Visit to the state vocational training agency. It is equipping its welding schools by tender and wants 300 six-axis arc welding robots a year: floor-standing arms on a pedestal, each with wire feeder and torch. Learners will program them, and will crash them.

**Work**
- Payload 6 kg, torch included, its centre of mass up to 60 mm ahead of the tool face. Nominal reach 1.4 m, waist axis to wrist centre.
- MIG/MAG at 300 A, 60 % duty.
- Turning ±150° about the pedestal and ±150° about the forearm. The wrist bends ±60° while welding and ±100° between seams.
- The three main axes reach 150°/s within half a second.
- The wire tip returns to within 0.1 mm.
- The practice frames have openings of 180 x 130 mm. Torch and forearm must enter, wrist straight, to 380 mm behind the wrist centre.

**The bays**
- Floor anchors are in place: four M16 on a 216 mm square.
- Some arms will go on existing carriages, 500 mm high, with four M16 on a 228 mm square. Programs are shared, so the pedestal is 500 mm high too.
- Existing drive cabinets: 220 V three-phase, 4,850 W of rated motor power in all.
- School hoists lift 250 kg; the whole robot must stay under that.
- Indoors, with spatter, grinding dust and fume.

**Safety and repair**
- ISO 10218-1, with an emergency stop on the robot itself.
- An overrun at full speed, on any axis, may damage only pieces that school staff can change with hand tools.

**Our side:** we are a medium-sized machine builder with sheet-metal, turning, milling, gear-cutting, welding, printing and paint shops. Regular suppliers cover castings, forgings, extrusions, plastics, rubber, electronics and drive components.

The designer's answer:

**What the bays ask of the joints**

Stretched level, the payload's centre is about 1,410 mm from the shoulder, so the payload alone asks 6 × 9.81 × 1.41 = 83 N m there. With the arm's own weight I estimate 400 N m at the shoulder and 121 at the elbow. I design for 180°/s in 0.4 s, which leaves room above the brief. An estimated inertia of 74 kg m² then adds 74 × 3.14 / 0.4 = 580 N m, so the shoulder needs 980 at peak. The waist needs about 540.

The lengths are 145 mm from waist axis to shoulder, 600 to the elbow, then 200 up and 620 forward to the wrist: 145 + 600 + 651 = 1,396 mm.

**Where the torch cable runs**

The frame openings decide this. A 44 mm conduit outside a forearm 100 wide would lie at a radius of about 72 mm. Over 300° of roll it would need 5.24 × 72 = 377 mm of slack, hanging just where the forearm enters the frame. So the conduit runs on the roll axis, through a hollow reducer. The forearm is a single beam below it, open above near the wrist, and the cable can bow out as the wrist bends.

The conduit ends 70 mm before the wrist centre. Only the 14 mm torch cable, with the collision sensor's thin pair, crosses the joint, inside a folding cloth sleeve against spatter, and enters the tool flange by an acetal funnel whose bell mouth has a radius of 15 mm. I allow the cable a bend radius down to 3 × 14 = 42 mm, but wire feeds well only through wider bends. I estimate 121 at 70° of bend and about 60 at 120°. Wire is therefore fed only within ±70°.

The waist is hollow for the same reason. An outside harness at a radius of 150 mm would need 5.24 × 150 = 790 mm of loose loop within learners' reach. Eight cables pass a lined bore of 48 mm instead.

**Six drives against their loads**

Each rating is the lesser of the reducer's and motor torque × ratio × efficiency, taken as 0.8 for cycloidal and 0.7 for strain-wave and hypoid drives.

- Waist: 4.8 × 107.6 × 0.8 = 413 N m; rated 410, peak limited to 900.
- Shoulder: 6.4 × 121 × 0.8 = 620; the reducer sets 600 rated and would bear 1,500 at peak. With 400 of weight, cups that hold such a peak would pass 1.9 kN m to the waist bearings, rated 1.76, so the drive limits it to 1,000, just over the 980 needed. Against 400 of weight a balancer is not needed, so its mass is left out.
- Elbow: 2.4 × 126 × 0.8 = 242; rated 240, peak 610.
- Roll: 1.27 × 75 × 0.7 = 67; rated 66. A coaxial motor would block the conduit, so a 36-to-54-tooth belt drives the hollow unit from below.
- Bend: 0.32 × 71.4 × 0.7 = 16; rated 15. The payload asks 6 × 9.81 × 0.16 = 9.4, the wrist's own weight about 1, and the bent cable perhaps 2.
- Twist: rated 10.

The motors add up to 4,850 W. All six have brakes.

The waist reducer's bearings carry the tilting moment: an estimated 1,150 N m against 1,764 rated. At the floor, the arm's sideways pull on a 0.9 m lever brings this to about 1,800 N m, or 1,800 / (2 × 0.216) = 4.2 kN on each of two anchors. Toward a corner, one anchor can see up to 1,800 / (1.41 × 0.216) = 5.9 kN, and more in an overrun.

**Iron below the elbow, aluminium beyond it**

Base, turret and lower arm are ductile iron. An aluminium lower arm would save about 14 kg of an estimated 23, but that relieves the shoulder by only 14 × 9.81 × 0.3 = 41 N m, and the same section would bend about 2.4 times as far. Stiffness wins there. Elbow housing and forearm beam hang further out, so they are A356, heat-treated to a yield of 180 MPa.

**A wrist on one side**

Two 40 mm motors lie side by side in the beam, 86 mm wide inside. Each turns a 21-to-30 spur pair and a hypoid set; the twist goes on through 36-to-47 bevel gears round the hollow. One crossed-roller bearing carries the bend and another the flange. Shims set each right-angle mesh. The bevel backlash of 0.04 mm amounts to about 0.05 mm at the wire, half the allowance.

**What gives way in an overrun**

At the waist a sleeved pin meets a steel finger with 900 / 0.124 = 7.3 kN at peak torque. The finger is meant to fold before the pin's stud yields.

Shoulder and elbow have aluminium crush cups, 20 mm across with 1.5 mm walls. At the shoulder, (1,000 + 400) / (2 × 0.106) = 6.6 kN falls on each; over 87 mm² of wall that is 76 MPa. Each cup is held by one M6 screw. Their folding loads are estimates.

**Leads past the turning joints**

The harness hangs in a loop inside the base, where the waist twists it, then climbs through the turret and the hollow lower arm, crossing shoulder and elbow near their axes. Four wrist leads pass the roll reducer under a fixed band and form a coil in a drum, which takes up the roll. They plug in behind two side plates, so a wrist motor can be changed without disturbing the coil.

**Making 300 a year**

- Large links are sand castings with 1 to 3° of draft and 3 mm of machining stock. The lower arm's core is held through its three round recesses and two cable windows.
- Turret and elbow covers are vacuum-formed ABS; a one-sided tool is enough for these open shapes.
- Box, brackets and forearm hood are laser-cut and bent sheet. The pedestal is a welded 280 mm square column of 8 mm wall between 12 mm plates.
- Wrist housings are milled from 6061, and spur gears are hobbed and case-hardened. The lead band is printed and the drum moulded.
- Servos, reducers, hypoid and bevel sets, bearings, feeder and torch are bought.

**Assembly and repair**

Pedestal first, then base with waist reducer and turret, shoulder drive, lower arm, elbow with its two drives, beam, guide tube with coil, and wrist. The harness is laid in along the way. Conduit, feeder and the remaining covers follow, and the torch last. The roll belt goes on through a 96 mm window in the elbow's rear plate, and two jack screws tension it. Each axis has a pair of gauge holes for setting its zero after a repair.

**Against the brief**

- Payload 6 kg: met on rated torques, with weights estimated: 400 of 600 N m at the shoulder, 121 of 240 at the elbow and 12.4 of 15 at the bend.
- Reach: met as nominal, 1,396 mm.
- Welding current: the lead is rated for 400 A at 60 % duty. Socket and torch are listed for 400 and 350 A with no duty given; their makers must confirm 300 A at 60 %, and the feeder's rating is to be confirmed.
- Waist and roll: met, ±170° each. Beyond −100° of waist the controller holds the shoulder under 110°, to clear the connector box. An overrun there would drive the arm into the box and its emergency stop, so the shoulder's hard stop must move to keep it clear even with the cups folded, at some cost in low reach. The stop's block then comes over the box, and must clear it as the waist turns.
- Bend ±60° welding, ±100° moving: designed for ±70° and ±120°; to be tested, since the cable's stiffness is not measured.
- 150°/s in half a second: the torque is there. The shoulder needs 74 × 2.62 / 0.5 + 400 = 790 N m of its 1,000, and the waist less than 540 of its 900. At the elbow even that whole inertia would ask only 388 + 121 = 509 of 610. The shoulder and elbow motors turn 3,025 and 3,150 rpm at that speed, just over their rated 3,000; to be tested.
- Return within 0.1 mm: to be tested. The bevels' half leaves out the play of the bend's hypoid set, which acts about 450 mm from the contact tip; its limit must first be worked out and agreed with the maker.
- Frame opening: met, about 152 x 107 mm over torch neck and screw heads, and 430 mm deep.
- Anchors, carriage bolts, 500 mm height: met in size, with M16 holes on squares of 216 and 228 mm and 12 + 476 + 12 = 500 mm. Whether the anchors in place hold 5.9 kN, and the higher pull of an overrun once the new cups set it, is still to be asked of the agency.
- 220 V and 4,850 W: met, with nothing to spare.
- Mass: met, an estimated 207 kg of the 250 allowed.
- Spatter, grinding dust and fume: to be tested; the turret's rear cover is vented, so dust can reach the motors under it, and the roll motor stands open behind the elbow. All six motors and their plugs are therefore bought dust-tight, to IP65. The junction box, where four of them plug in, stands in the same dust and must still be bought to IP65 too.
- ISO 10218-1: stop button and brakes are fitted; the assessment is to be done.
- Overruns: the waist is to be tested. Shoulder and elbow miss the target on paper. Their cups start to fold at an estimated 20 kN each. At the shoulder that can put up to 2 × 20 × 0.106 = 4.2 kN m on the waist bearings, rated 1.76; at the elbow, 20 × 0.086 = 1.7 kN m on the shoulder reducer, which bears 1.5 at peak. The shoulder's are also too short: at 180°/s the stretched arm brings ½ × 74 × 3.14² = 365 J and its weight some 60 more. At the 13 kN at which each cup goes on folding that takes 425 / (2 × 13) = 16 mm, and they have 15. Both axes need cups that fold at a lower load, the shoulder's longer too at the cost of some travel, still to be worked out and tested. The connector box's top lies 121 mm below the shoulder axis and the cups reach out to 116, so any longer than √(121² − 116²) = 34 mm would strike it at the bottom of their swing; the moved stop must hold them short of that. To bear the drive's limited peak the shoulder's must still pass on 2 × 6.6 × 0.106 = 1.4 kN m, which leaves some room under the bearings' 1.76. Roll, bend and twist miss it too: they have no hard stops, only the controller's limits. Roll and bend must get stops with crush pieces that hand tools can change; the twist, whose cable ends on a rotary coupling, must be tested running past its limit.

I accept some tight places. The shoulder's buffers pass 2.6 mm over the connector box. The funnel's recess leaves 2 mm of wall to the tool threads. The elbow's stop rib sees an estimated 120 MPa of its 180.

The model that follows has none of the new cups and stops yet. Its release waits for the cups, for the stops at shoulder, roll and bend, and for the dust-tight junction box.

design.py (build123d, millimetres) builds the pieces and their assembly, and ends with product, the parts list, where each made piece names the folder of its shop programs. Part 1 of 5:

FILE: design.py
"""Six-axis arc welding robot, 6 kg at 1.4 m, with a hollow one-sided forearm, on its pedestal."""
import functools
import math
from bisect import bisect
from collections import namedtuple
from itertools import accumulate

from build123d import *


# ---- Axes
PEDESTAL_H = 500
J2_X, J2_Z = 145, 403  # shoulder, from the waist axis and the base's foot
ARM_L = 600
J4_Z = 200  # roll axis above the elbow axis
J5_X = 620  # wrist centre ahead of the elbow axis
FLANGE_X = 100  # tool face ahead of the wrist centre
BOX_TURN, WAIST_TURN, ARM_LEAN, FOREARM_DIP, ROLL_TURN = -68, 202, 23.5, 54.5, -90
STOCK, DRAFT = 3, 2  # machining stock and draft of the castings; the pattern maker's inside fillets are not drawn
# Elbow housing and forearm beam are A356-T6: the foundry solution-treats, quenches and ages them before they are machined, to a yield of 180 MPa and 75 HB at least; the grade is listed without its temper
# Where a casting's cut faces and holes run out into its skin, the edge is broken 0.3 by hand before the paint; this is not drawn
GAUGE_D, GAUGE_DEPTH = 4, 4  # a reamed hole on each side of every axis takes the two-pin gauge that sets its zero

# ---- Pedestal
COLUMN_W, COLUMN_WALL, COLUMN_R = 280, 8, 12
TOP_W, TOP_R, PLATE_T, TOP_HOLE = 330, 3, 12, 200
FOOT_BOLTS = 228  # square of four M16
FOOT_DOWEL, FOOT_DOWELS = (10, 24), [(90, 122), (-122, -90)]  # they let the foot down in one way only
ANCHORS = 216  # square of four floor anchors, close to the column's corners
HAND_HOLE, HAND_HOLE_Z = (160, 100), 90  # in the two far sides, for a spanner on the anchors
EDGE_BREAK = 0.5  # chamfer on the cut edges that a hand or the harness meets

# ---- Base (z from its foot)
FOOT_W, FOOT_T, FOOT_R = 268, 13, 18
CONE_R, WAIST_R, CONE_H, BASE_H = 138, 107, 196, 241
FLAT_LOW, FLAT_HIGH = 124, 111  # the four flats, at the foot and at CONE_H
BASE_WALL, J1_SEAT, J1_UNDER, J1_WELL = 20, 222, 207, 93  # wall, the reducer's seat, the deck's underside, the well round the reducer
PAD_W, PAD_BOLTS, PAD_Z = 124, (106, 26), 213  # seat of the box
PORT, PORT_Z, PORT_DIP, PORT_L, PORT_R = (80, 29), 207.5, 25, 40, 8  # the cables' window, which dips under the deck
PLUG_WAY, PLUG_WAY_Z = (40, 36), 209  # its middle is higher: a throat of 32.6 for the largest plug, the power trunk's of 30 x 29, which is threaded first
TUBE_D, TUBE_BORE, LINER_BORE, TUBE_SEAL = 55, 51, 48, (55, 68, 8)
J1_RANGE, J1_OVERRUN, STOP_PIN_R, STOP_PIN = 170, 1, 124, (24, 18)  # degrees; the waist's stop is a sleeved pin under the turret
STOP_PAD, STOP_PLATE, STOP_BOLTS, STOP_Z = 114, (84, 28, 20), 60, 195  # and a finger on the base, opposite the box

# ---- Connector box (x outward from the waist axis)
BOX_W, BOX_BACK, BOX_END, BOX_LOW, BOX_TOP, BOX_T = 200, 104, 270, 183, 282, 2  # the shoulder's buffers swing over its top
BOX_STEP, GASKET = (146, 239), (7, 4, 2.7)  # the tray's back steps out under the turret; width, free and squeezed height of the foam on its rim
STOP_AT, LAMP_AT, WELD_AT, GAS_AT = (56, 258), (80, 229), (-72, 237), (-42, 248)  # on the end face
SOCKETS = [(215, -64), (215, -6)]  # signal and power, underneath
ENTRY_T, EARTH_AT, EARTH_BUSH = 8, (53, PAD_Z), (12, 4)  # the cable entry frame over the window, and the earth screw on its bush
Lane = namedtuple("Lane", "d entry tube")
LANES = {"weld": Lane(15.5, (-31, 203), (-14.3, -3)), "gas": Lane(6, (-11, 214), (-11.5, -15.3)), "signal": Lane(11, (-15.5, 201), (15.5, -3.5)), "power": Lane(16, (29.5, 205), (2, -13.5)),
         "waist motor": Lane(11, (-1.5, 201), (-10, 12)), "shoulder motor": Lane(11, (12.5, 201), (11.5, 11)),
         "waist encoder": Lane(6, (-1.5, 214), (0, 4)), "shoulder encoder": Lane(6, (8, 214), (1, 17.5))}  # each cable's diameter, and its place in that frame and in the waist tube
BOARD_L, BOARD_W, BOARD_T, BOARD_AT, BOARD_HOLES, BOARD_LIFT = 90, 56, 1.6, (214, 54), (82, 48), 8
CELL_AT, CELL_PEGS = (-25, 15), [(2.75, 6), (49.23, -6)]  # the cell's holder
BOARD_PLUGS = [(10 * k - 26, -21) for k in range(6)]  # one for each encoder

# ---- Turret (x forward, y to the left, z from the base's foot)
DRUM_R, FLARE_R, DRUM_LOW, FLARE_Z, DECK_Z = 104, 140, 260, 284, 325  # the flare is kept small enough to turn inside the box's top
GEAR_ROOM, GEAR_ROOF, GEAR_Z = 140, 307, 291
WAIST_MODULE, WAIST_TEETH, WAIST_FACE = 1.5, (26, 86), 10
J1_MOTOR_X = -WAIST_MODULE * sum(WAIST_TEETH) / 2
WALL_Y, WALL_BACK, J2_MOTOR_Y = -38, 38, 2  # the upright wall that carries the shoulder
NOSE_X, TAIL_X, CROWN_Z, HUMP_Z, SKIRT_Z, FACE_Y, BACK_Y = 246, -168, 510, 537, 293, 171, -74
COVER_T, COVER_R = 2.6, 8
EYE_AT = (203, -17)
EYE_SHANK, EYE_DEPTH = 17, 20  # the shank of an eye bolt M10 to DIN 580, and the thread that lets its collar seat
SLING_SEATS = [(-48, 72), (-48, -72)]  # under the covers, for two more eyes while it is hoisted on three legs
GREASE_Y = {2: -10, 3: -20}  # the grease ports between each reducer and its motor

# ---- Lower arm (x along it, y forward, z along the shoulder axis)
HUB_SEAT, HUB_FLOOR, HUB_BACK, ARM_MID, ARM_WALL = -85, -101, -136, -118, 7
# Its ends, R 72 and R 54, let it lie corner to corner on a machining centre of 640 x 440
ARM_ROWS = [(-72, -72, 72, -132, -92), (20, -72, 72, -132, -92), (90, -72, 64, -137, -93), (160, -62, 51, -144, -98), (228, -49, 43, -146, -100),
            (340, -47, 42, -146, -100), (460, -47, 42, -146, -100), (525, -52, 47, -140, -97), (590, -54, 54, -132, -93), (654, -54, 54, -132, -93)]
ARM_FULL = 6  # how square its section is
ARM_SIDES = (15, 13, 8, 8, 8, 8)  # its side walls at each row of the core: they thicken toward the solid root, which feeds them as they freeze
RECESS_D, RECESS_X, RECESS_PITCH, RECESS_Z = 38, 185, 137, -102
RECESS_BORE, RECESS_HEAD = 36, 1.5  # the plugs' seats
HUBS = {0: (69, 59), ARM_L: (51.5, 42.5)}  # place: radius of the cap's boss and of the screws' pocket
HUB_PILOT_H = 4  # each reducer's output has a spigot inside its screws, which enters a bore of H7 in the seat
ARM_WINDOWS, ARM_WINDOW, SADDLES, SADDLE_Z = (215, 430), (96, 54), (125, 512), -148  # cable ways on the far side
J2_RANGE, J3_RANGE, OVERRUN = (-70, 150), (-155, 85), 2  # degrees; the stops stand so far past the controller's limits
Lug = namedtuple("Lug", "r angle spread top buffers")
LUGS = {2: Lug(106, 24, 12, -43, (-54, -76)), 3: Lug(86, 235, 9, -68.5, (-79.5,))}  # the arm's stop lugs, seen from each axis: their faces lie so many degrees to each side; the heights of their buffers
BUFFER_D, BUFFER_L, BUFFER_WALL, BUFFER_FLOOR, STOP_L, STOP_FAR = 20, 24, 1.5, 3, 30, -89  # the buffers, and the blocks that they meet
ARM_HEEL, FIXTURE_PCD, OUTLET_WAY = -70, 36, 14  # the flat where the gate is cut off, the holes by which the casting is held, and the way to each reducer's grease outlet
SADDLE_LANES = {"weld": (-16, 11), "power": (2, 11), "signal": (18, 11), "gas": (-7, 22)}  # across the arm, and out from its back

# ---- Elbow (x along the forearm, y to the left, z up to the roll axis)
ELBOW_BACK, ELBOW_FRONT, HEAD_R, HEAD_NOSE, TAPER_X, POD_Y = 80, 187, 78, 60, 141, 62
CASING_R, CASING_RIM, CASING_FAR, CASING_NEAR, CASING_FRONT, ELBOW_WALL = 69, 60, -48, 70, 118, 7
J3_MOTOR_Y, J3_WELL = -8, 53.5
FEED_PAD = [(60, 12), (105, 34), (105, 50), (40, 50)]  # in the hollow, in x and z: it joins the ring between reducer and motor to the heavy wall under the riser
CAP_R, CAP_FRONT, CAP_KNEE, CAP_TOP, CAP_CROWN = 56, 76, 106, 135, 44  # cover of the elbow motor
J4_SEAT, HEAD_ROOM, BELT_ROOM = 143, 71, 36
BELT_PITCH, BELT_W, BELT_TEETH, BELT_X, PULLEY_TEETH, BELT_C = 5, 9, 80, 91, (36, 54), 86.3  # HTD 400-5M
J4_MOTOR_Z = J4_Z - BELT_C
REAR_T, REAR_LOW, SLIDE_T = 5, 73, 4  # rear plate and the motor's tensioning plate
GUIDE_D, GUIDE_BORE, HOLLOW, LEAD_D, LEAD_PITCH = 50, 47, 50, 4.5, 4.6  # guide tube, the bore through the twist axis, the four wrist leads
BELT_WINDOW, BELT_PORT = 96, (-70, 151)  # the rear plate's opening over the roll pulley, and the port for a gauge at the middle of the belt's span
HATCH_X, HATCH, HATCH_SLOT, PLUG_AT = 93, (22, 60), (30, 10), (123, 216)
FEEDER_X, FEEDER_LOW, FEEDER_TOP, FEEDER_W = (-146, 40), 154, 279, 72
BRACKET_T, BRACKET_BACK, BRACKET_LOW, INSULATOR_T = 4, -108, 84, 4
EAR_X, EAR_SCREWS, FEEDER_FLOOR = 96, (75, 105), 14  # where the bracket is screwed to the housing
STAY_T, STAY_X, STAY_Y, STAY_Z = 3, (-14, 80), -90, (112, 138, 216)  # holds the cables that come over the elbow axis
STAY_WAYS = {"power": (49, 159), "signal": (64.5, 159), "weld": (18, 200), "gas": (0, 186)}  # where the two trunks, the welding lead and the gas hose pass it
JUNCTION_X, JUNCTION_Z, JUNCTION_H, RED_CAP_AT = (-30, 50), (92, 140), 44, (-54, 108)

# ---- Forearm (x as on the elbow, z along the bend axis, the beam below)
ROOT_X, ROOT_T, HOOD_END, HOOD_T, HOOD_TOPS, HOOD_SLOPE, HOOD_R, BEAM_END = 190, 11, 338, 2, (51, 39), 30, 6, 500
BEAM_W, BEAM_TOP, BEAM_LOW, BEAM_WALL, EAR_Z, SADDLE_R = 50, -26, -96, 5, -16, 26
SIDE_PLATE, SIDE_PLATE_AT, SIDE_PLATE_HOLES, SIDE_PLATE_T = (86, 45), (268, -44), (74, 33), 1
SIDE_WINDOW = (76, 35)  # behind each side plate, through hood and beam
CONDUIT_D, GUIDE_END = 44, HOOD_END + 2
BEAM_SADDLE_R, BEAM_SADDLE_L, SADDLE_FLARE = SADDLE_R - 1.5, 34, 20  # the saddle's flanks rise at so many degrees, so that the conduit slides aside as the wrist bends

# ---- Wrist (from the wrist centre)
MOTOR_PLATE_T, FLANGE_T = 10, 10
GEAR_BACK = BEAM_END + MOTOR_PLATE_T - J5_X
NOSE_TOP, NOSE_LOW, STEP_X, STEP_Z, CHAMBER_X = -46, -86, -88, -34, -94
J5_BEARING, J5_BEARING_Z, J6_BEARING, J6_BEARING_X = (50, 80, 13), -62, (60, 76, 8), 40  # crossed rollers
SPUR_MODULE, SPUR_TEETH, SPUR_FACE, SPUR_X = 0.8, (21, 30), 6, -102
SPUR_C = SPUR_MODULE * sum(SPUR_TEETH) / 2
PINION_AT = {5: (20, -74), 6: (-13, -76.5)}  # the hypoid pinions' axes
MOTOR_LEAN = {5: -2, 6: 23}  # where each motor's axis lies from its pinion's
HYPOID_RATIO, BEVEL_MODULE, BEVEL_TEETH, BEVEL_FACE = {5: 50, 6: 25}, 1.5, (36, 47), 7
PINION_BEARING, PINION_FRONT, PINION_SPAN = (15, 28, 7), -55, 30  # each pinion's two angular-contact bearings, back to back
BEVEL_BEARING, BEVEL_UPPER, BEVEL_LOWER = (20, 32, 7), -47.5, -59.5  # those of the bevel shaft
SHIM_T, PROUD = 0.5, 0.3  # the shims, chosen in steps of 0.02 to set each mesh, and how far a split bearing ring stands out of its seat
RING_R, RING_BACK, DISC_TOP, DISC_LOW = 45, 17, -25.5, -41
RING_FRONT = J6_BEARING_X + J6_BEARING[2]
CAP_END, ADAPTER_END, INSULATOR_END, SENSOR_END, NECK_X, NECK_BEND = 76, 122, 131, 192, 308, 26
CAP_GROOVE, SENSOR_SEAM = (60, 63), 180
CONDUIT_END, CONDUIT_BORE = -70, 38  # the conduit ends free, outside the wrist's swing; only the torch cable in it goes through the wrist
OUTLET_END, HOSE_TAIL_L, HOSE_TAIL_BORE, HOSE_GRIP = 66, 25, 35.5, 0.6  # the conduit is stretched over a hose tail on the feeder's outlet
SPATTER_END, SPATTER_CUFF, SPATTER_CLOTH, SPATTER_WIRE, SPATTER_TURNS = RING_BACK - 1, 12, 0.4, 1, 10  # the cloth sleeve that goes on from the conduit, flush with it
FUNNEL_BORE, FUNNEL_R, FUNNEL_ANGLE, FUNNEL_COLLAR, FUNNEL_PLAY = 38, 15, 50, 4, 0.3  # the bell-mouthed liner of the tool flange
TOOL_PILOT, TOOL_PILOT_H = 52, 3  # the recess in the tool face takes that liner's collar and the adapter's spigot

# ---- Bought drives
Servo = namedtuple("Servo", "name width diagonal pcd screw flange pilot pilot_h shaft shaft_l key length grams")
SERVOS = {1: Servo("1.5 kW, 4.8 N m, flange 100", 100, 132, 115, 8, 11, 95, 3, 19, 37, 6, 183, 5600), 2: Servo("2 kW, 6.4 N m, flange 130", 130, 165, 145, 8, 12, 110, 6, 22, 45, 8, 160, 8400),
          3: Servo("750 W, 2.4 N m, flange 80", 80, 104, 90, 6, 8, 70, 3, 19, 35, 6, 135, 3200), 4: Servo("400 W, 1.27 N m, flange 60", 60, 80, 70, 4, 6, 50, 3, 14, 27, 5, 132, 1700),
          5: Servo("100 W, 0.32 N m, flange 40", 40, 53, 46, 4, 5, 30, 2.5, 8, 25, 3, 98, 650)}
Cycloid = namedtuple("Cycloid", "name d flange pilot pilot_h nose output spigot reach case_pcd case_screw output_pcd output_screw ratio grams")
CYCLOIDS = {2: Cycloid("size 60, 121 to 1, 600 N m", 184, 22, 156, 14, 152, 132, 80, WALL_Y - HUB_SEAT, 170, 8, 100, 10, 121, 8900),
            3: Cycloid("size 25, 126 to 1, 245 N m", 133, 16, 112, 12, 108, 94, 52, CASING_FAR - HUB_SEAT, 122, 5, 70, 8, 126, 3800)}
J1_CASE, J1_PILOT, J1_OUTPUT, J1_CASE_PCD, J1_OUTPUT_PCD, J1_INPUT, J1_INPUT_PCD, J1_RATIO = 222, 190, 160, 208, 125, 66, 76, 32.54
J1_NOSE, J1_FLANGE, J1_FLANGE_Z, J1_DRAIN_R = 180, 14, 266, 41
J4_CASE, J4_PILOT, J4_OUTPUT, J4_SPIGOT, J4_CASE_PCD, J4_INPUT, J4_INPUT_PCD, J4_RATIO = 136, 112, 96, 70, 126, 69, 75.5, 50


# ======== Features that many pieces share
# spots lie on a face that looks along way; tap: "blind" or "through"; head: (d, depth) of a counterbore, depth 0 for a countersink; blind: a plain hole with a "flat" floor or the drill's "point"
Holes = namedtuple("Holes", "way spots d depth tap head blind", defaults=(None, None, False))
PITCH = {3: 0.5, 4: 0.7, 5: 0.8, 6: 1, 8: 1.25, 10: 1.5, 12: 1.5, 16: 2}
CLEAR = {3: 3.4, 4: 4.5, 5: 5.5, 6: 6.6, 8: 9, 10: 11, 16: 18}
HEAD_D = {3: 5.5, 4: 7, 5: 8.5, 6: 10, 8: 13, 10: 16, 16: 24}
CUT = Mode.SUBTRACT


def polar(r, angle):
    return r * math.cos(math.radians(angle)), r * math.sin(math.radians(angle))


def corners(a, b=None):
    return [(sx * a / 2, sy * (b or a) / 2) for sx, sy in ((1, 1), (-1, 1), (-1, -1), (1, -1))]


def along(way):
    """ "+X", "-Y" and so on, or three numbers, as a unit vector."""
    return Vector([(-1 if way[0] == "-" else 1) * (way[1] == axis) for axis in "XYZ"]) if isinstance(way, str) else Vector(way).normalized()


def facing(way, x=0, y=0, z=0):
    """A plane through a point; its x is the piece's x, or z if it looks along x."""
    normal = along(way)
    first = Vector(0, 0, 1) if abs(normal.X) > 0.9 else Vector(1, 0, 0)
    return Plane((x, y, z), x_dir=first - normal * first.dot(normal), z_dir=normal)


def bolt_circle(plane, d, count, start=0, skip=()):
    return [plane.from_local_coords(polar(d / 2, start + 360 * k / count)) for k in range(count) if k not in skip]


def clearance(way, spots, d, depth, head=None):
    return Holes(way, [Vector(s) for s in spots], CLEAR[d], depth, None, head)


def tapped(way, spots, d, depth, kind="blind"):
    return Holes(way, [Vector(s) for s in spots], d, depth, kind)


def beyond(holes, gap=0):
    """Where these holes come out."""
    return [s - along(holes.way) * (holes.depth + gap) for s in holes.spots]


def gauge_hole(way, *spot, depth=GAUGE_DEPTH):
    return Holes(way, [Vector(spot)], GAUGE_D, depth, blind="point")


def tap_drill_depth(holes):
    return holes.depth + 3 * PITCH[holes.d] if holes.tap == "blind" else holes.depth


def drill(*patterns):
    """Drilled, tapped and counterbored holes. A blind thread has its tap drill's run-on and point."""
    cutters = []
    for h in patterns:
        r, above = h.d / 2, 0.3
        side = [(r, above), (r, -h.depth - above * (h.tap != "blind" and not h.blind))]
        if h.head:
            side[:1] = [(h.head[0] / 2, above), (h.head[0] / 2, -h.head[1]), (r, -h.head[1])] if h.head[1] else [(h.head[0] / 2 + above, above), (r, r - h.head[0] / 2)]
        if h.tap == "blind":
            r = (h.d - PITCH[h.d]) / 2
            side += [(r, -h.depth), (r, -tap_drill_depth(h))]
        tip = side[-1][1] - r * (0.364 if h.tap == "blind" else 0.6 * (h.blind == "point"))
        cutter = Solid.revolve(Face(Wire.make_polygon([(0, 0, above), *((u, 0, v) for u, v in side), (0, 0, tip)])), 360, Axis.Z)
        cutters += [cutter.moved(facing(h.way, *spot).location) for spot in h.spots]
    add(cutters, mode=CUT)


def turn(profile, plane=Plane.XY, mode=Mode.ADD):
    """Revolves (radius, height) corners about the plane's normal."""
    section = Face(Wire.make_polygon([plane.from_local_coords((r, 0, h)) for r, h in profile]))
    return revolve(section, axis=Axis(plane.origin, plane.z_dir), mode=mode)


def ring(bore, d, low, high, plane=Plane.XY, mode=Mode.ADD):
    return turn([(bore / 2, low), (d / 2, low), (d / 2, high), (bore / 2, high)], plane, mode)


def boss(d, low, high, plane, mode=Mode.ADD):
    """A cast boss, d across at its top, which may lie below its root."""
    return turn([(0, low), (d / 2 + abs(high - low) * math.tan(math.radians(DRAFT + 1)), low), (d / 2, high), (0, high)], plane, mode)


def prism(outline, plane, low, high, radius=0, mode=Mode.ADD):
    with BuildSketch(plane.offset(low)) as section:
        Polygon(*outline, align=None)
        if radius:
            fillet(section.vertices(), radius)
    return extrude(section.sketch, amount=high - low, dir=plane.z_dir, mode=mode)


def rectangle(x0, x1, y0, y1):
    return [(x0, y0), (x1, y0), (x1, y1), (x0, y1)]


def block(x0, x1, y0, y1, z0, z1, radius=0, mode=Mode.ADD):
    return prism(rectangle(x0, x1, y0, y1), Plane.XY, z0, z1, radius, mode)


def slot(length, width, low, high, plane, turned=0, mode=CUT):
    with BuildSketch(plane.offset(low)) as section:
        SlotOverall(length, width, rotation=turned)
    return extrude(section.sketch, amount=high - low, dir=plane.z_dir, mode=mode)


def hexagon(flats, low, high, plane=Plane.XY, mode=Mode.ADD):
    return prism([polar(flats / math.sqrt(3), 60 * k) for k in range(6)], plane, low, high, mode=mode)


def folded(line, thickness, plane, low, high, inside=0):
    """Sheet bent along a line of corners, with the metal on its left; the inside radius is one thickness unless it is given."""
    inside = inside or thickness
    points = [Vector(p) for p in line]
    lefts = [Vector(0, 0, 1).cross(b - a).normalized() for a, b in zip(points, points[1:])]
    inner = [p + (a + b) * (thickness / (1 + a.dot(b))) for p, a, b in zip(points, [lefts[0], *lefts], [*lefts, lefts[-1]])]
    with BuildSketch(plane.offset(low)) as section:
        Polygon(*points, *inner[::-1], align=None)
        for p, q, a, b in zip(points[1:], inner[1:], lefts, lefts[1:]):
            radii = (inside + thickness, inside)[::1 if a.cross(b).Z > 0 else -1]
            for corner, radius in zip((p, q), radii):
                fillet(section.vertices().sort_by_distance(corner)[0], radius)
    return extrude(section.sketch, amount=high - low, dir=plane.z_dir)


def spur_teeth(module, teeth, low, high, backlash):
    """An involute wheel of 20 degrees with a tooth on +x."""
    pitch, pressure = module * teeth / 2, math.radians(20)
    base, root, tip = pitch * math.cos(pressure), pitch - 1.25 * module, pitch + module
    involute = lambda a: math.tan(a) - a
    half = lambda r: math.degrees((math.pi * module / 2 - backlash) / (2 * pitch) + involute(pressure) - involute(math.acos(min(base / r, 1))))
    start, edges = max(base, root), []
    for k in range(teeth):
        at = lambda r, side, k=k: Vector(*polar(r, 360 * k / teeth + side * half(r)), low)
        for side in (-1, 1):
            edges.append(Edge.make_three_point_arc(at(start, side), at(pitch, side), at(tip, side)))
            if start > root:
                edges.append(Edge.make_line(at(root, side), at(start, side)))
        edges += [Edge.make_line(at(tip, -1), at(tip, 1)), Edge.make_line(at(root, 1), at(root, -1, k + 1))]
    return extrude(Face(Wire(edges)), amount=high - low, dir=(0, 0, 1))


def crush_seat(cord):
    """The chamfer at a pilot's bore in which an O-ring is squeezed by 18%."""
    return 1.4 * cord


def keyway(bore, width, low, high):
    """DIN 6885 keyway of a hub, toward +x."""
    return block(0, keyway_top(bore, width), -width / 2, width / 2, low, high, mode=CUT)


def keyway_top(bore, width):
    return bore / 2 + {3: 1.4, 4: 1.8, 5: 2.3, 6: 2.8, 8: 3.3}[width]


def facet(a, b, axis, lean=0):
    """A plane through the edge a to b, seen along an axis; metal lies to the left. lean: its draft along that axis, in degrees."""
    u, v = b[1] - a[1], a[0] - b[0]
    w = math.hypot(u, v) * math.tan(math.radians(lean))
    return {"z": ((*a, 0), (u, v, w)), "y": ((a[0], 0, a[1]), (u, w, v)), "x": ((0, *a), (w, u, v))}[axis]


def chain(points, axis, lean=0):
    return [facet(a, b, axis, lean) for a, b in zip(points, points[1:])]


def through(a, b, c):
    return a, (Vector(b) - Vector(a)).cross(Vector(c) - Vector(a))


def both_sides(planes):
    return [*planes, *(((p[0], -p[1], p[2]), (Vector(n).X, -Vector(n).Y, Vector(n).Z)) for p, n in planes)]


def faceted(planes, inset=0, ends=()):
    """The solid inside these planes, set in by a wall; ends are not set in."""
    solid = Solid.make_box(2000, 2000, 2000, Plane((-1000, -1000, -1000)))
    for (point, normal), wall in [*((p, inset) for p in planes), *((p, 0) for p in ends)]:
        normal = Vector(normal).normalized()
        solid = solid.split(Plane(Vector(point) - normal * wall, z_dir=normal), Keep.BOTTOM)
    return solid


def limit(way, at):
    return tuple(at * (way[1] == axis) for axis in "XYZ"), along(way)


def drafted(outline, far, near, lean=DRAFT):
    """The planes of a convex outline in x and z that is drawn out of the sand along y, both ways from y = 0."""
    closed = [*outline, outline[0]]
    return [*chain(closed, "y", lean), *chain(closed, "y", -lean), limit("-Y", far), limit("+Y", near)]


def softened(solid, radius, keep):
    """Rounds every crease but those of which keep(middle) holds."""
    return solid.fillet(radius, [e for e in solid.edges() if not keep(e.center())])


def arm_section(x, y0, y1, z0, z1, n, mid, slope):
    """The outline across X at x: y0 to y1 wide at height mid, z0 to z1 high, n for how full it is. Both halves lean in from mid by slope, the draft."""
    y, half, edges = (y0 + y1) / 2, (y1 - y0) / 2, []
    for high in (z1 - mid, z0 - mid):
        lean = min(slope * abs(high), 0.6 * half)
        turns = [k * math.pi / 400 for k in range(401)]
        rise = [abs(math.sin(t)) ** (2 / n) if 0 < k < 400 else 0 for k, t in enumerate(turns)]
        fine = [Vector(x, y + (half - lean * r) * math.copysign(abs(math.cos(t)) ** (2 / n), math.cos(t)), mid + high * r) for t, r in zip(turns, rise)]
        run = [0, *accumulate((b - a).length for a, b in zip(fine, fine[1:]))]
        spots = [(bisect(run, s := run[-1] * k / 12) - 1, s) for k in range(1, 12)]
        points = [fine[0], *(fine[i] + (fine[i + 1] - fine[i]) * ((s - run[i]) / (run[i + 1] - run[i])) for i, s in spots), fine[-1]]
        ways = [Vector(0, -lean, way * high).normalized() * (run[-1] / 12) for way in (1, -1)]
        edges.append(Edge.make_spline(points, ways, parameters=list(range(13)), scale=False))
    return Wire(edges)


def barrel_end(row, depth, mid):
    """Rows that close a loft with a barrel about z."""
    x, y0, y1, z0, z1 = row
    shares = [(f, 1 - (1 - f) ** 4 * 1.3) for f in (0.12, 0.2, 0.3, 0.4, 0.5, 0.6, 0.7, 0.8, 0.87, 0.93, 0.97, 0.99, 1)]
    return [(x + depth * (1 - math.sqrt(1 - f * f)), y0 * f, y1 * f, mid + (z0 - mid) * g, mid + (z1 - mid) * g) for f, g in shares]


def evenly(rows, count=40):
    """Rows at even steps, on curves that pass through the given ones and never overshoot them."""
    steps = [math.hypot(b[0] - a[0], max(abs(v - u) for u, v in zip(a[1:], b[1:]))) for a, b in zip(rows, rows[1:])]
    rates = [[(v - u) / h for u, v in zip(a, b)] for a, b, h in zip(rows, rows[1:], steps)]
    slopes = [rates[0], *([2 * p * q / (p + q) if p * q > 0 else 0 for p, q in zip(a, b)] for a, b in zip(rates, rates[1:])), rates[-1]]
    out = []
    for i in range(count):
        s, k = i * sum(steps) / (count - 1), 0
        while k < len(steps) - 1 and s > steps[k]:
            s, k = s - steps[k], k + 1
        t, h = s / steps[k], steps[k]
        out.append([(1 + 2 * t) * (1 - t) ** 2 * a + t * (1 - t) ** 2 * h * p + t * t * (3 - 2 * t) * b + t * t * (t - 1) * h * q for a, b, p, q in zip(rows[k], rows[k + 1], slopes[k], slopes[k + 1])])
    return out


def flowing(rows, full, mid, draft=2):
    """A smooth solid through rows (x, y0, y1, z0, z1), parted at z = mid."""
    rows = evenly(rows)
    near = [(rows[max(k - 1, 0)], rows[min(k + 1, len(rows) - 1)]) for k in range(len(rows))]
    steep = [min(math.hypot(1, abs(b[2] - a[2]) / (b[0] - a[0])), 4) for a, b in near]
    return Solid.make_loft([arm_section(*r, full, mid, math.tan(math.radians(draft)) * s) for r, s in zip(rows, steep)])


# ======== The outer bodies, from which castings and covers are cut
NOSE_LINE = [(178, SKIRT_Z), (NOSE_X, 366), (NOSE_X, 483), (218, CROWN_Z), (0, CROWN_Z)]
TAIL_LINE = [(0, HUMP_Z), (-94, HUMP_Z), (-160, 508), (TAIL_X, 410), (-152, SKIRT_Z), (0, SKIRT_Z)]
RAMP_LINE = [(88, CROWN_Z), (42, HUMP_Z)]
CASING_LINE = [(0, -CASING_RIM), (CASING_FRONT, -56), (CASING_FRONT, 55), (0, CASING_RIM)]
GUSSET_LINE = [(104, -6), (166, 56), (104, 70)]
POD_LINE = [(0, 48), (36, 49), (POD_Y, 66), (POD_Y, 112), (52, 126), (0, 128)]
NECK_LINE = [(0, 100), (52, 102), (52, 170), (0, 172)]
CAP_RIM = CASING_NEAR + 0.5
CAP_LEAN = 2 / (CAP_KNEE - CAP_RIM)


@functools.cache
def turret_cover_skin(inset=0, rim=0.5):
    """The faceted hood over both turret motors: a low front and a hump."""
    shared = [limit("+Y", FACE_Y), facet((128, SKIRT_Z + 4), (FACE_Y, 323), "x"), facet((242, 120), (222, FACE_Y), "z"), facet((-34, FACE_Y), (-166, 52), "z"),
              through((222, FACE_Y, 466), (-34, FACE_Y, 488), (160, 116, 506)), through((-34, FACE_Y, 478), (-156, 60, 490), (-55, 80, HUMP_Z)),
              *chain(NOSE_LINE[:4], "y", DRAFT), *chain(TAIL_LINE, "y", DRAFT)]
    front = faceted([*shared, *chain(NOSE_LINE[3:], "y", DRAFT)], inset, [limit("-Y", rim)])
    hump = faceted([*shared, *chain(RAMP_LINE, "y", DRAFT)], inset, [limit("-Y", rim)])
    return front.fuse(hump).clean().solid()


@functools.cache
def rear_cover_skin(inset=0, rim=-0.5):
    front = [(WALL_BACK - 1, SKIRT_Z), (WALL_BACK - 1, HUMP_Z)]
    planes = [limit("-Y", BACK_Y), facet((-54, 535), (BACK_Y, 515), "x"), facet((-166, -46), (-140, BACK_Y), "z"), *chain(TAIL_LINE, "y", -DRAFT), *chain(front, "y", -DRAFT)]
    return faceted(planes, inset, [limit("+Y", rim)])


@functools.cache
def arm_skin():
    first, *middle, last = ARM_ROWS
    return flowing([*barrel_end(first, first[2], ARM_MID), *middle, *barrel_end(last, -last[2], ARM_MID)[::-1]], ARM_FULL, ARM_MID)


def head_line():
    """Half of the octagon round the roll axis, in y and z."""
    flat = HEAD_R * math.tan(math.pi / 8)
    return [(0, J4_Z - HEAD_R), (flat, J4_Z - HEAD_R + 1), (HEAD_R, J4_Z - flat), (HEAD_R, J4_Z + flat), (flat, J4_Z + HEAD_R - 1), (0, J4_Z + HEAD_R)]


def head_planes():
    planes = chain(head_line(), "x")
    for angle in (-88, -45, 0, 45, 88):
        c, s = polar(1, angle)
        planes.append(((TAPER_X, HEAD_R * c, J4_Z + HEAD_R * s), (HEAD_R - HEAD_NOSE, (ELBOW_FRONT - TAPER_X) * c, (ELBOW_FRONT - TAPER_X) * s)))
    return both_sides(planes)


def pod_planes(line=POD_LINE):
    """The housing of the roll belt, or its neck under the head."""
    return both_sides([*chain(line, "x"), facet((181, 38), (150, POD_Y), "z"), facet((182.5, 0), (181, 38), "z"), facet((164, 48), (182, 66), "y", DRAFT), facet((182, 112), (156, 136), "y", DRAFT)])


@functools.cache
def elbow_cover_skin(inset=0, rim=CAP_RIM):
    sections, side = [], lambda y: (y, CAP_R - inset - (y - CAP_RIM) * CAP_LEAN, CAP_FRONT - inset - (y - CAP_RIM) * CAP_LEAN)
    for y, r, front in (side(rim), side(CAP_KNEE - inset * 0.4), (CAP_TOP - inset, CAP_CROWN - inset * 0.7, 38 - inset * 0.35)):
        with BuildSketch(facing("+Y", y=y)) as outline:
            with BuildLine():
                ThreePointArc((0, r), (-r, 0), (0, -r))
                FilletPolyline((0, -r), (front, -r), (front, r), (0, r), radius=10 - inset)
            make_face()
        sections.append(outline.sketch.face().outer_wire())
    skin = Solid.make_loft(sections, ruled=True)
    return skin.fillet(COVER_R - 1 - inset, [e for e in skin.edges() if e.bounding_box().min.Y > rim + 1 and e.bounding_box().size.Y < 0.01])

# ======== Pedestal
COLUMN_H = PEDESTAL_H - 2 * PLATE_T
HAND_HOLE_WAYS = ("+X", "+Y")
TOP_DOWELS = Holes("+Z", [Vector(*s, PLATE_T) for s in FOOT_DOWELS], FOOT_DOWEL[0], PLATE_T)


def make_column():
    with BuildPart() as column:
        prism(corners(COLUMN_W), Plane.XY, 0, COLUMN_H, COLUMN_R)
        prism(corners(COLUMN_W - 2 * COLUMN_WALL), Plane.XY, 0, COLUMN_H, COLUMN_R - COLUMN_WALL, CUT)
        for way in HAND_HOLE_WAYS:
            slot(*HAND_HOLE, COLUMN_W / 2 - COLUMN_WALL - 1, COLUMN_W / 2 + 1, facing(way, z=HAND_HOLE_Z), 90 * (way == "+X"))
        chamfer([edge for face in column.faces() for hole in face.inner_wires() if 0 < hole.center().Z < COLUMN_H - 1 for edge in hole.edges()], EDGE_BREAK)
    return column.part


def make_top_plate():
    with BuildPart() as plate:
        prism(corners(TOP_W), Plane.XY, 0, PLATE_T, TOP_R)
        ring(0, TOP_HOLE, 0, PLATE_T, mode=CUT)  # the way to the harness' loop
        chamfer(plate.faces().filter_by(Plane.XY).edges(), EDGE_BREAK)
        drill(clearance("+Z", [(*c, PLATE_T) for c in corners(FOOT_BOLTS)], 16, PLATE_T), TOP_DOWELS)
    return plate.part


def make_floor_plate():
    with BuildPart() as plate:
        prism(corners(COLUMN_W), Plane.XY, 0, PLATE_T, COLUMN_R)
        drill(clearance("+Z", [(*c, PLATE_T) for c in corners(ANCHORS)], 16, PLATE_T))
    return plate.part


# ======== Base and connector box
TO_BOX = Rot(0, 0, BOX_TURN)
PAD = Plane.YZ.offset(BOX_BACK)
FOOT_HOLES = clearance("+Z", [(*c, FOOT_T) for c in corners(FOOT_BOLTS)], 16, FOOT_T, (32, 1.5))
FOOT_DOWEL_HOLES = Holes("+Z", [Vector(*s, FOOT_T) for s in FOOT_DOWELS], FOOT_DOWEL[0], FOOT_T)
OUTPUT_TURN, DRAIN_TURN = BOX_TURN + 22.5, BOX_TURN + 135
WAIST_OUTPUT_HOLES = clearance("-Z", bolt_circle(facing("+Z", z=J1_UNDER), J1_OUTPUT_PCD, 8, OUTPUT_TURN), 10, J1_SEAT - J1_UNDER, (20, 1.5))
TRAY_HOLES = clearance("+X", [(BOX_BACK + BOX_T, y, PAD_Z + z) for y, z in corners(*PAD_BOLTS)], 6, BOX_T)
EARTH_HOLE = clearance("+X", [(BOX_BACK + EARTH_BUSH[1], *EARTH_AT)], 6, EARTH_BUSH[1])
ENTRY_HOLES = clearance("+X", [(BOX_BACK + BOX_T + ENTRY_T, y, 228) for y in (-30, 30)], 4, ENTRY_T)
ENTRY_TRAY_HOLES = clearance("+X", beyond(ENTRY_HOLES), 4, BOX_T)
STOP_HOLES = clearance("-X", [(-STOP_PAD - STOP_PLATE[2], side * STOP_BOLTS / 2, STOP_Z) for side in (1, -1)], 10, STOP_PLATE[2])


def in_base(d, depth, *patterns):
    """The threads behind holes that are given as seen from the box."""
    return tapped(tuple(along(patterns[0].way).rotate(Axis.Z, BOX_TURN)), [s.rotate(Axis.Z, BOX_TURN) for h in patterns for s in beyond(h)], d, depth)


def round_base(angle, z):
    """The way out, and the place, on the base's neck."""
    return (*polar(1, angle), 0), (*polar(WAIST_R - (z - CONE_H) / 40, angle), z)


PAD_THREADS = [in_base(6, 12, TRAY_HOLES, EARTH_HOLE), in_base(4, 8, ENTRY_TRAY_HOLES), in_base(10, 17, STOP_HOLES)]
SEAT_RING, SEAT_GROOVE = (98, 2.5), (3.4, 1.9)  # O-ring inside the output's screws, and its groove's width and depth
AT_PORT = Plane((BOX_BACK, 0, PORT_Z), x_dir=(0, 1, 0), z_dir=(polar(1, PORT_DIP)[0], 0, polar(1, PORT_DIP)[1]))
PORT_OUTLINES = [[(y, middle + z) for y, z in corners(*size)] for size, middle in ((PORT, PORT_Z), (PLUG_WAY, PLUG_WAY_Z))]
PORT_SECTIONS = [[(y, polar(z - PORT_Z, PORT_DIP)[0]) for y, z in outline] for outline in PORT_OUTLINES]
DRAIN_WAY, DRAIN_AT = round_base(DRAIN_TURN, (J1_SEAT + J1_UNDER) / 2)
J1_DRAIN = tapped(DRAIN_WAY, [DRAIN_AT], 8, 12)  # the old grease leaves under the reducer
J1_DRAIN_WAYS = [Holes(DRAIN_WAY, J1_DRAIN.spots, 6.8, WAIST_R - J1_DRAIN_R + 1, blind="point"), Holes("+Z", [Vector(*polar(J1_DRAIN_R, DRAIN_TURN), J1_SEAT)], 6, J1_SEAT - DRAIN_AT[2], blind="point")]
GAUGE_WAY, GAUGE_AT = round_base(BOX_TURN + 90, BASE_H - 10)
WAIST_GAUGE = [gauge_hole(GAUGE_WAY, *GAUGE_AT, depth=6), gauge_hole("-Y", 0, 1 - FLARE_R, FLARE_Z - 14, depth=6)]  # in line at the waist's zero


def base_cone(inset, low, high):
    """The cone with its four flats, set in by a wall."""
    radius = lambda z: CONE_R - inset + (WAIST_R - CONE_R) * (z - FOOT_T) / (CONE_H - FOOT_T)
    flat = facet((FLAT_LOW, FOOT_T), (FLAT_HIGH, CONE_H), "y")
    flats = [((Rot(0, 0, a) * Pos(flat[0])).position, (Rot(0, 0, a) * Pos(flat[1])).position) for a in range(0, 360, 90)]
    with BuildPart() as cone:
        turn([(0, low), (radius(low), low), (radius(CONE_H), CONE_H), (radius(CONE_H) - (high - CONE_H) / 40, high), (0, high)])
        add(faceted(flats, inset), mode=Mode.INTERSECT)
    return cone.part


def base_room():
    """The core, on a print under the foot."""
    with BuildPart() as room:
        add(base_cone(BASE_WALL, -STOCK, J1_UNDER))
        fillet(room.faces().sort_by(Axis.Z)[-1].edges(), 6)
        boss(2 * (CONE_R - BASE_WALL), -STOCK, -40, Plane.XY)
    return room.part


def base_blank():
    top = BASE_H + STOCK
    pad = [facet((BOX_BACK + 7, 0), (BOX_BACK + 2, top), "y"), *both_sides([facet((PAD_W / 2 + 5, 0), (PAD_W / 2, top), "x")]), limit("-X", 0), limit("-Z", 0), limit("+Z", top)]
    stop_pad = [facet((STOP_PAD + 7, 0), (STOP_PAD + 2, top), "y"), *both_sides([facet((STOP_PLATE[0] / 2 + 7, 0), (STOP_PLATE[0] / 2 + 2, top), "x")]), limit("-X", 0), limit("-Z", 0), limit("+Z", top)]
    with BuildPart() as blank:
        with BuildSketch(Plane.XY.offset(-STOCK)):
            RectangleRounded(FOOT_W, FOOT_W, FOOT_R)
        extrude(amount=FOOT_T + STOCK, taper=DRAFT)
        add([base_cone(0, 0, top), TO_BOX * faceted(pad), TO_BOX * Rot(0, 0, 180) * faceted(stop_pad)])
        turn([(0, J1_SEAT + STOCK), (J1_WELL - 3, J1_SEAT + STOCK), (J1_WELL, J1_SEAT + 6), (J1_WELL + 1, top), (0, top)], mode=CUT)
    return blank.part


def make_base():
    on_pad = Plane(TO_BOX * PAD.location)
    with BuildPart() as base:
        add(base_blank())
        add(base_room(), mode=CUT)
        block(-200, 200, -200, 200, -10, 0, mode=CUT)
        ring(0, 400, BASE_H, BASE_H + 10, mode=CUT)
        turn([(0, J1_UNDER - 1), (TUBE_D / 2 + 1, J1_UNDER - 1), (TUBE_D / 2 + 1, J1_SEAT - TUBE_SEAL[2]), (TUBE_SEAL[1] / 2, J1_SEAT - TUBE_SEAL[2]), (TUBE_SEAL[1] / 2, J1_SEAT),
              (J1_OUTPUT / 2, J1_SEAT), (J1_OUTPUT / 2, J1_SEAT + STOCK - 0.8), (J1_OUTPUT / 2 + 0.8, J1_SEAT + STOCK), (0, J1_SEAT + STOCK)], mode=CUT)
        prism(rectangle(-100, 100, BOX_LOW - 2, BASE_H + 10), on_pad, 0, 20, mode=CUT)
        prism(rectangle(-100, 100, STOP_SEAT_LOW, BASE_H + 10), on_pad, -BOX_BACK - STOP_PAD - 20, -BOX_BACK - STOP_PAD, mode=CUT)
        for section in PORT_SECTIONS:
            prism(section, Plane(TO_BOX * AT_PORT.location), -PORT_L, 10, PORT_R, CUT)
        ring(SEAT_RING[0], SEAT_RING[0] + 2 * SEAT_GROOVE[0], J1_SEAT - SEAT_GROOVE[1], J1_SEAT, mode=CUT)
        drill(FOOT_HOLES, FOOT_DOWEL_HOLES, WAIST_OUTPUT_HOLES, *PAD_THREADS, J1_DRAIN, WAIST_GAUGE[0])
        for way in J1_DRAIN_WAYS:
            drill(way)
    return base.part


FINGER_W, FINGER_TOP = round(2 * polar(STOP_PIN_R, 180 - J1_RANGE - J1_OVERRUN)[1] - STOP_PIN[0], 1), DRUM_LOW - 3
STOP_SEAT_LOW = STOP_Z - STOP_PLATE[1] / 2


def make_waist_stop():
    """Stands on the milled step of its pad. The pin meets the finger 33 over its root: it bears the drive's peak torque, 7.3 kN, and folds at 12 to 16 kN.
    An overrun at full speed, 340 J, bends it by about 44 degrees, and it is changed. The pin's stud would bear 39 kN, and the screws 30."""
    shoulder = STOP_Z + STOP_PLATE[1] / 2
    half = [(STOP_PLATE[0] / 2, STOP_SEAT_LOW + 0.5), (STOP_PLATE[0] / 2, shoulder), (FINGER_W / 2, shoulder), (FINGER_W / 2, FINGER_TOP)]
    with BuildPart() as stop:
        prism([*half, *((-y, z) for y, z in half[::-1])], Plane.YZ, -STOP_PAD - STOP_PLATE[2], -STOP_PAD, 4)
        drill(STOP_HOLES)
    return stop.part


TRAY_TOP, TRAY_HALF = BOX_TOP - BOX_T - GASKET[2], BOX_W / 2 - 2 * BOX_T - 0.2
TRAY_LINE = [(BOX_STEP[0], TRAY_TOP), BOX_STEP, (BOX_BACK, BOX_STEP[1]), (BOX_BACK, BOX_LOW), (BOX_END, BOX_LOW), (BOX_END, TRAY_TOP)]
HOOD_LINE = [(BOX_W / 2, BOX_LOW), (BOX_W / 2, BOX_TOP), (-BOX_W / 2, BOX_TOP), (-BOX_W / 2, BOX_LOW)]
HOOD_SPOTS = [(165, 205), (245, 205)]
HOOD_HOLES = [clearance(way, [(x, side * BOX_W / 2, z) for x, z in HOOD_SPOTS], 4, BOX_T) for way, side in (("+Y", 1), ("-Y", -1))]
BOARD_SPOTS = [(BOARD_AT[0] + x, BOARD_AT[1] + y) for x, y in corners(*BOARD_HOLES)]
PANEL_HOLES = {"stop": 22, "lamp": 12, "weld": 20, "gas": 12, "socket": 25, "power": 50}


def make_box_tray():
    with BuildPart() as tray:
        folded(TRAY_LINE, BOX_T, Plane.XZ, -TRAY_HALF, TRAY_HALF)
        for outline in PORT_OUTLINES:
            prism(outline, PAD, -1, BOX_T + 1, PORT_R, CUT)
        for name, at in (("stop", STOP_AT), ("lamp", LAMP_AT), ("weld", WELD_AT), ("gas", GAS_AT)):
            drill(Holes("+X", [(BOX_END, *at)], PANEL_HOLES[name] + 0.3, BOX_T))
        for name, at in zip(("socket", "power"), SOCKETS):
            drill(Holes("-Z", [(*at, BOX_LOW)], PANEL_HOLES[name] + 0.3, BOX_T))
        drill(TRAY_HOLES, ENTRY_TRAY_HOLES, Holes("+X", [(BOX_BACK + BOX_T, *EARTH_AT)], EARTH_BUSH[0] + 0.5, BOX_T), Holes("-Z", [(*s, BOX_LOW) for s in BOARD_SPOTS], 4.2, BOX_T))
    return tray.part

def make_box_side():
    """Welded all along the tray's edge: it shuts the box, and makes a girder of it."""
    with BuildPart() as side:
        with BuildSketch(Plane.XZ) as outline:
            Polygon(*TRAY_LINE, align=None)
            for corner, radius in zip(TRAY_LINE[1:-1], (BOX_T, 2 * BOX_T, 2 * BOX_T, 2 * BOX_T)):
                fillet(outline.vertices().sort_by_distance(corner)[0], radius)
        extrude(amount=BOX_T, dir=(0, 1, 0))
        drill(Holes("-Y", [(x, 0, z) for x, z in HOOD_SPOTS], 5.4, BOX_T))
    return side.part


def make_box_hood():
    with BuildPart() as hood:
        folded(HOOD_LINE, BOX_T, Plane.YZ, BOX_BACK + 6, BOX_END)
        ring(0, 2 * FLARE_R + 7, BOX_TOP - 3, BOX_TOP + 1, mode=CUT)  # follows the turret's flare
        drill(*HOOD_HOLES)
    return hood.part


def make_battery_board():
    with BuildPart() as board:
        prism(corners(BOARD_L, BOARD_W), Plane.XY, 0, BOARD_T)
        drill(Holes("+Z", [(*c, BOARD_T) for c in corners(*BOARD_HOLES)], 3.2, BOARD_T), Holes("+Z", [(CELL_AT[0] + x, CELL_AT[1] + y, BOARD_T) for x, y in CELL_PEGS], 2.64, BOARD_T))
    return board.part


# ======== Turret
AT_J2 = facing("+Y", J2_X, 0, J2_Z)
AT_J1_MOTOR = facing("+Z", J1_MOTOR_X, 0, DECK_Z)
DECK_TOP, TUBE_SEAT, TUBE_COLLAR = DECK_Z + 4, GEAR_ROOF + 2, TUBE_D + 6
WAIST_CASE_THREADS = tapped("-Z", bolt_circle(facing("+Z", z=J1_FLANGE_Z), J1_CASE_PCD, 16, 11.25), 8, 13)
STOP_PIN_THREAD = tapped("-Z", [(-STOP_PIN_R, 0, DRUM_LOW)], 12, 16)
SPARE_PIN_THREADS = tapped("-Z", [(*polar(STOP_PIN_R, 180 + a), DRUM_LOW) for a in (-60, -35, 35, 60)], 12, FLARE_Z + 3 - DRUM_LOW, "through")  # a second pin in one of these shortens the travel on that side
J1_MOTOR_THREADS = tapped("+Z", bolt_circle(AT_J1_MOTOR, SERVOS[1].pcd, 4, 45), 8, 11)
J2_MOTOR_THREADS = tapped("+Y", bolt_circle(AT_J2.offset(J2_MOTOR_Y), SERVOS[2].pcd, 4, 45), 8, 15)
J2_CASE_THREADS = tapped("-Y", bolt_circle(AT_J2.offset(WALL_Y), CYCLOIDS[2].case_pcd, 12), 8, 16)
EYE_THREAD = tapped("+Z", [(*EYE_AT, CROWN_Z - 2)], 10, EYE_DEPTH)
SLING_THREADS = tapped("+Z", [(*s, DECK_Z) for s in SLING_SEATS], 10, EYE_DEPTH)
J1_GREASE = tapped("+Z", [(8, 56, DECK_Z)], 6, DECK_Z - GEAR_ROOF, "through")
J1_VENT = tapped("+Z", [(-4, -56, DECK_Z)], 8, DECK_Z - GEAR_ROOF, "through")  # lets the air out at the first filling
SPOT_FACES = [Holes("+Z", [s + Vector(0, 0, 5) for s in h.spots], d, 5, blind="flat") for h, d in ((EYE_THREAD, 26), (J1_GREASE, 16), (J1_VENT, 16), (SLING_THREADS, 26))]
J2_GREASE = [tapped(way, [spot], 8, 12) for way, spot in (("+Z", (J2_X, GREASE_Y[2], CROWN_Z)), ("+X", (NOSE_X, GREASE_Y[2], J2_Z)))]
MOTOR_PAD = rectangle(-175, J1_MOTOR_X + 53, -56, 56)
CORDS = {"waist case": 1.5, "waist motor": 1, "shoulder case": 1.5, "shoulder motor": 1.5, "elbow case": 1, "elbow motor": 1, "gear cover": 1}  # of the O-ring at each pilot


def grease_way(thread, axis, bore):
    """The tap drill of a grease port, run on into the bore round an axis."""
    return Holes(thread.way, thread.spots, 6.8, (thread.spots[0] - Vector(axis)).dot(along(thread.way)) - bore / 2 + 1)


J2_GREASE_WAYS = [grease_way(thread, (J2_X, 0, J2_Z), SERVOS[2].pilot) for thread in J2_GREASE]


def buffer_level(joint):
    return sum(LUGS[joint].buffers) / len(LUGS[joint].buffers)


def stop_block(joint, angle, side, inner, outer):
    """Outline, about its axis, of the block that the buffers meet when the lug stands at angle; side: the way that it was turning. Its first two corners are its face."""
    face = BUFFER_L + buffer_level(joint) * math.tan(math.radians(DRAFT))
    return [tuple(Vector(r, side * t).rotate(Axis.Z, angle + side * LUGS[joint].spread))[:2] for r, t in rectangle(inner, outer, face, face + STOP_L)]


BACK_STOP, FRONT_STOP = ([(J2_X + x, J2_Z + z) for x, z in stop_block(2, 90 - LUGS[2].angle - end + side * OVERRUN, side, CYCLOIDS[2].d / 2 + 1, outer)] for end, side, outer in zip(J2_RANGE, (1, -1), (120, 130)))
BACK_STOP_HEEL = (22, 385)
J2_STOPS = [[*BACK_STOP[:2], (BACK_STOP_HEEL[0], 430), BACK_STOP_HEEL, (50, BACK_STOP_HEEL[1])], FRONT_STOP[::-1]]
SHOULDER_GAUGE = gauge_hole("+Z", J2_X, WALL_Y + 11, CROWN_Z - 1, depth=5)  # in line with the hole in the arm's lug when that is upright


def on_facet(plane, x, y, z):
    """The place of a cover screw: the point of a facet nearest to (x, y, z)."""
    point, normal = Vector(plane[0]), along(plane[1])
    return clearance(tuple(normal), [Vector(x, y, z) - normal * (Vector(x, y, z) - point).dot(normal)], 4, COVER_T)


def lug_thread(holes):
    return tapped(holes.way, beyond(holes), 4, 7)


TURRET_COVER_HOLES = [on_facet(facet(*NOSE_LINE[:2], "y", DRAFT), 226, 72, 346), on_facet(facet(*NOSE_LINE[3:], "y", DRAFT), 160, 13, CROWN_Z),
                      on_facet(facet(*TAIL_LINE[:2], "y", DRAFT), 18, 13, HUMP_Z), on_facet(facet(*TAIL_LINE[3:5], "y", DRAFT), -154, 14, 311), on_facet(facet(*RAMP_LINE, "y", DRAFT), 70, 13, 520)]
REAR_COVER_HOLES = [on_facet(facet(*TAIL_LINE[:2], "y", -DRAFT), 18, -16, HUMP_Z), on_facet(facet(*TAIL_LINE[3:5], "y", -DRAFT), -154, -16, 311)]
TURRET_LUG_THREADS = [lug_thread(TURRET_COVER_HOLES[0])._replace(depth=10, tap="through"), *map(lug_thread, TURRET_COVER_HOLES[1:] + REAR_COVER_HOLES)]


def turret_room():
    """The core: the reducer's seat and the gear's room, with a print at each end."""
    seat, low = J1_PILOT / 2 - STOCK, DRUM_LOW - 45
    with BuildPart() as room:
        turn([(0, low - 6), (seat - 4, low), (seat, DRUM_LOW - 8), (seat, GEAR_Z - 10), (GEAR_ROOM / 2, GEAR_Z - 7), (GEAR_ROOM / 2, GEAR_ROOF - 4), (GEAR_ROOM / 2 - 4, GEAR_ROOF),
              (TUBE_D / 2 - STOCK, GEAR_ROOF), (TUBE_D / 2 - STOCK, DECK_TOP + 25), (0, DECK_TOP + 28)])
    return room.part


def turret_blank():
    wall_far = WALL_Y + STOCK
    lug = lambda outline, far, near: faceted(drafted(outline, far, near))
    inside = turret_cover_skin(COVER_T, 0).fuse(rear_cover_skin(COVER_T, 0))
    with BuildPart() as blank:
        turn([(0, DRUM_LOW - 8), (FLARE_R - 3, DRUM_LOW - 8), (FLARE_R, FLARE_Z - 4), (FLARE_R, FLARE_Z), (DRUM_R + 7, FLARE_Z + 3), (DRUM_R, FLARE_Z + 12), (DRUM_R, DECK_TOP + 1), (0, DECK_TOP + 1)])
        add(faceted(drafted(rectangle(-200, 200, DRUM_LOW - 6, DECK_TOP), -200, 200, 1.5)), mode=Mode.INTERSECT)
        add(faceted([*drafted(rectangle(-136, 0, FLARE_Z - 3, DECK_TOP), -54, 54, 1.5), *both_sides([facet((-124, 54), (-136, 40), "z")])]))
        add(lug(rectangle(-128, 130, FLARE_Z - 8, SKIRT_Z + 8), wall_far, 0.5))
        add(faceted([*chain([(WALL_BACK, CROWN_Z), (WALL_BACK, SKIRT_Z), *NOSE_LINE], "y", -DRAFT), limit("-Y", wall_far), limit("+Y", 0)]))
        add(faceted([*chain([(WALL_BACK, HUMP_Z), (WALL_BACK, CROWN_Z - 9), (RAMP_LINE[0][0], CROWN_Z - 9), *RAMP_LINE, (WALL_BACK, HUMP_Z)], "y", -DRAFT), limit("-Y", wall_far), limit("+Y", 0)]))
        boss(CYCLOIDS[2].d, -wall_far - 1, -WALL_Y + STOCK, facing("-Y", J2_X, 0, J2_Z))
        boss(SERVOS[2].diagonal, -1, J2_MOTOR_Y + STOCK, AT_J2)
        for outline in J2_STOPS:
            add(lug(outline, STOP_FAR, 0))
        add(lug([(222, 336), (240, 355), (224, 364), (214, 353)], -2, 82) & inside)  # lugs for the covers' screws
        add([lug(rectangle(149, 171, CROWN_Z - 16, CROWN_Z + 9), -2, 22) & inside, lug(rectangle(-165, -130, 302, DECK_Z - 1), -26, 24) & inside])
        add(lug([(56, 507), (72, 497), (84, 518), (68, 528)], -2, 22) & inside)
        add([lug(rectangle(9, 27, HUMP_Z - 16, HUMP_Z + 9), -26, 22) & inside, lug(rectangle(20, 45, HUMP_Z - 20, HUMP_Z - 10.5), -27, 0)])
        turn([(0, -50), (CYCLOIDS[2].pilot / 2 - STOCK + 1, -50), (CYCLOIDS[2].pilot / 2 - STOCK - 0.5, WALL_Y + 12), (SERVOS[2].pilot / 2 - STOCK, WALL_Y + 12), (SERVOS[2].pilot / 2 - STOCK - 1, 0),
              (SERVOS[2].pilot / 2 - STOCK - 0.5, 9), (0, 9)], AT_J2, CUT)
    return blank.part


def seat_profile(bore, face, floor, lead=0.8):
    """Corners of a seat that is cut down from a face, with its lead-in."""
    way = 1 if floor > face else -1
    return [(bore / 2 + lead, face), (bore / 2, face + way * lead), (bore / 2, floor)]


def make_turret():
    j2, servo = CYCLOIDS[2], SERVOS[2]
    with BuildPart() as turret:
        add(turret_blank())
        add(turret_room(), mode=CUT)
        turn([(0, DRUM_LOW - 20), (200, DRUM_LOW - 20), (200, DRUM_LOW), (J1_CASE / 2 + 1, DRUM_LOW), (J1_CASE / 2 + 1, J1_FLANGE_Z),
              *seat_profile(J1_PILOT, J1_FLANGE_Z, GEAR_Z - 4, crush_seat(CORDS["waist case"])), (TUBE_COLLAR / 2 + 2, GEAR_Z - 4), (TUBE_COLLAR / 2 + 2, TUBE_SEAT), *seat_profile(TUBE_D, TUBE_SEAT, DECK_TOP + 2), (0, DECK_TOP + 2)], mode=CUT)
        prism(MOTOR_PAD, Plane.XY, DECK_Z, DECK_TOP + 5, 10, CUT)
        turn([(0, 0), *seat_profile(SERVOS[1].pilot, 0, -4, crush_seat(CORDS["waist motor"])), (23, -4), (23, GEAR_Z - 5 - DECK_Z), (0, GEAR_Z - 5 - DECK_Z)], AT_J1_MOTOR, CUT)
        turn([(0, -70), (j2.d / 2 + 1, -70), (j2.d / 2 + 1, WALL_Y), *seat_profile(j2.pilot, WALL_Y, WALL_Y + j2.pilot_h + 1, crush_seat(CORDS["shoulder case"])), (servo.pilot / 2, WALL_Y + j2.pilot_h + 1),
              *seat_profile(servo.pilot, J2_MOTOR_Y, -5, crush_seat(CORDS["shoulder motor"]))[::-1], (servo.diagonal / 2 + 1, J2_MOTOR_Y), (servo.diagonal / 2 + 1, 9), (0, 9)], AT_J2, CUT)
        drill(*SPOT_FACES)
        drill(WAIST_CASE_THREADS, STOP_PIN_THREAD, SPARE_PIN_THREADS, J1_MOTOR_THREADS, J2_MOTOR_THREADS, J2_CASE_THREADS, EYE_THREAD, SLING_THREADS, J1_GREASE, J1_VENT, *J2_GREASE, *TURRET_LUG_THREADS, WAIST_GAUGE[1], SHOULDER_GAUGE)
        drill(*J2_GREASE_WAYS)
    return turret.part


def formed(skin, rim, side, inset=0):
    """A cover's skin with rounded creases; set in by its wall, it runs out past the rim."""
    rim -= side * 6 * bool(inset)
    return softened(skin(inset, rim), COVER_R - inset, lambda middle: abs(middle.Y - rim) < 0.01)


SKIRT_CUTS = (DRUM_R + 5, rectangle(-142, 0, -59, 59))  # round the drum and the motor's pad
REAR_NOTCH = rectangle(-86, 60, -100, -50)
REAR_WINDOW = rectangle(-72, -8, DECK_Z, 400)  # the cables leave here, well behind the shoulder
REAR_STOP_CUT = rectangle(BACK_STOP_HEEL[0] - 4, WALL_BACK + 10, BACK_STOP_HEEL[1] - 4, BACK_STOP[1][1] + 10)
VENT_L, VENT_W, VENTS = 80, 6, [(-75, 436 + 16 * k) for k in range(4)]  # air comes in under the skirt and leaves here
REAR_FRONT_CUT = rectangle(WALL_Y + 1, 20, SKIRT_Z + 15, HUMP_Z - 9)


def make_turret_cover():
    with BuildPart() as cover:
        add(formed(turret_cover_skin, 0.5, 1))
        add(formed(turret_cover_skin, 0.5, 1, COVER_T), mode=CUT)
        ring(0, 2 * SKIRT_CUTS[0], SKIRT_Z - 5, SKIRT_Z + 12, mode=CUT)
        prism(SKIRT_CUTS[1], Plane.XY, SKIRT_Z - 5, SKIRT_Z + 12, 12, CUT)
        drill(*TURRET_COVER_HOLES)
    return cover.part
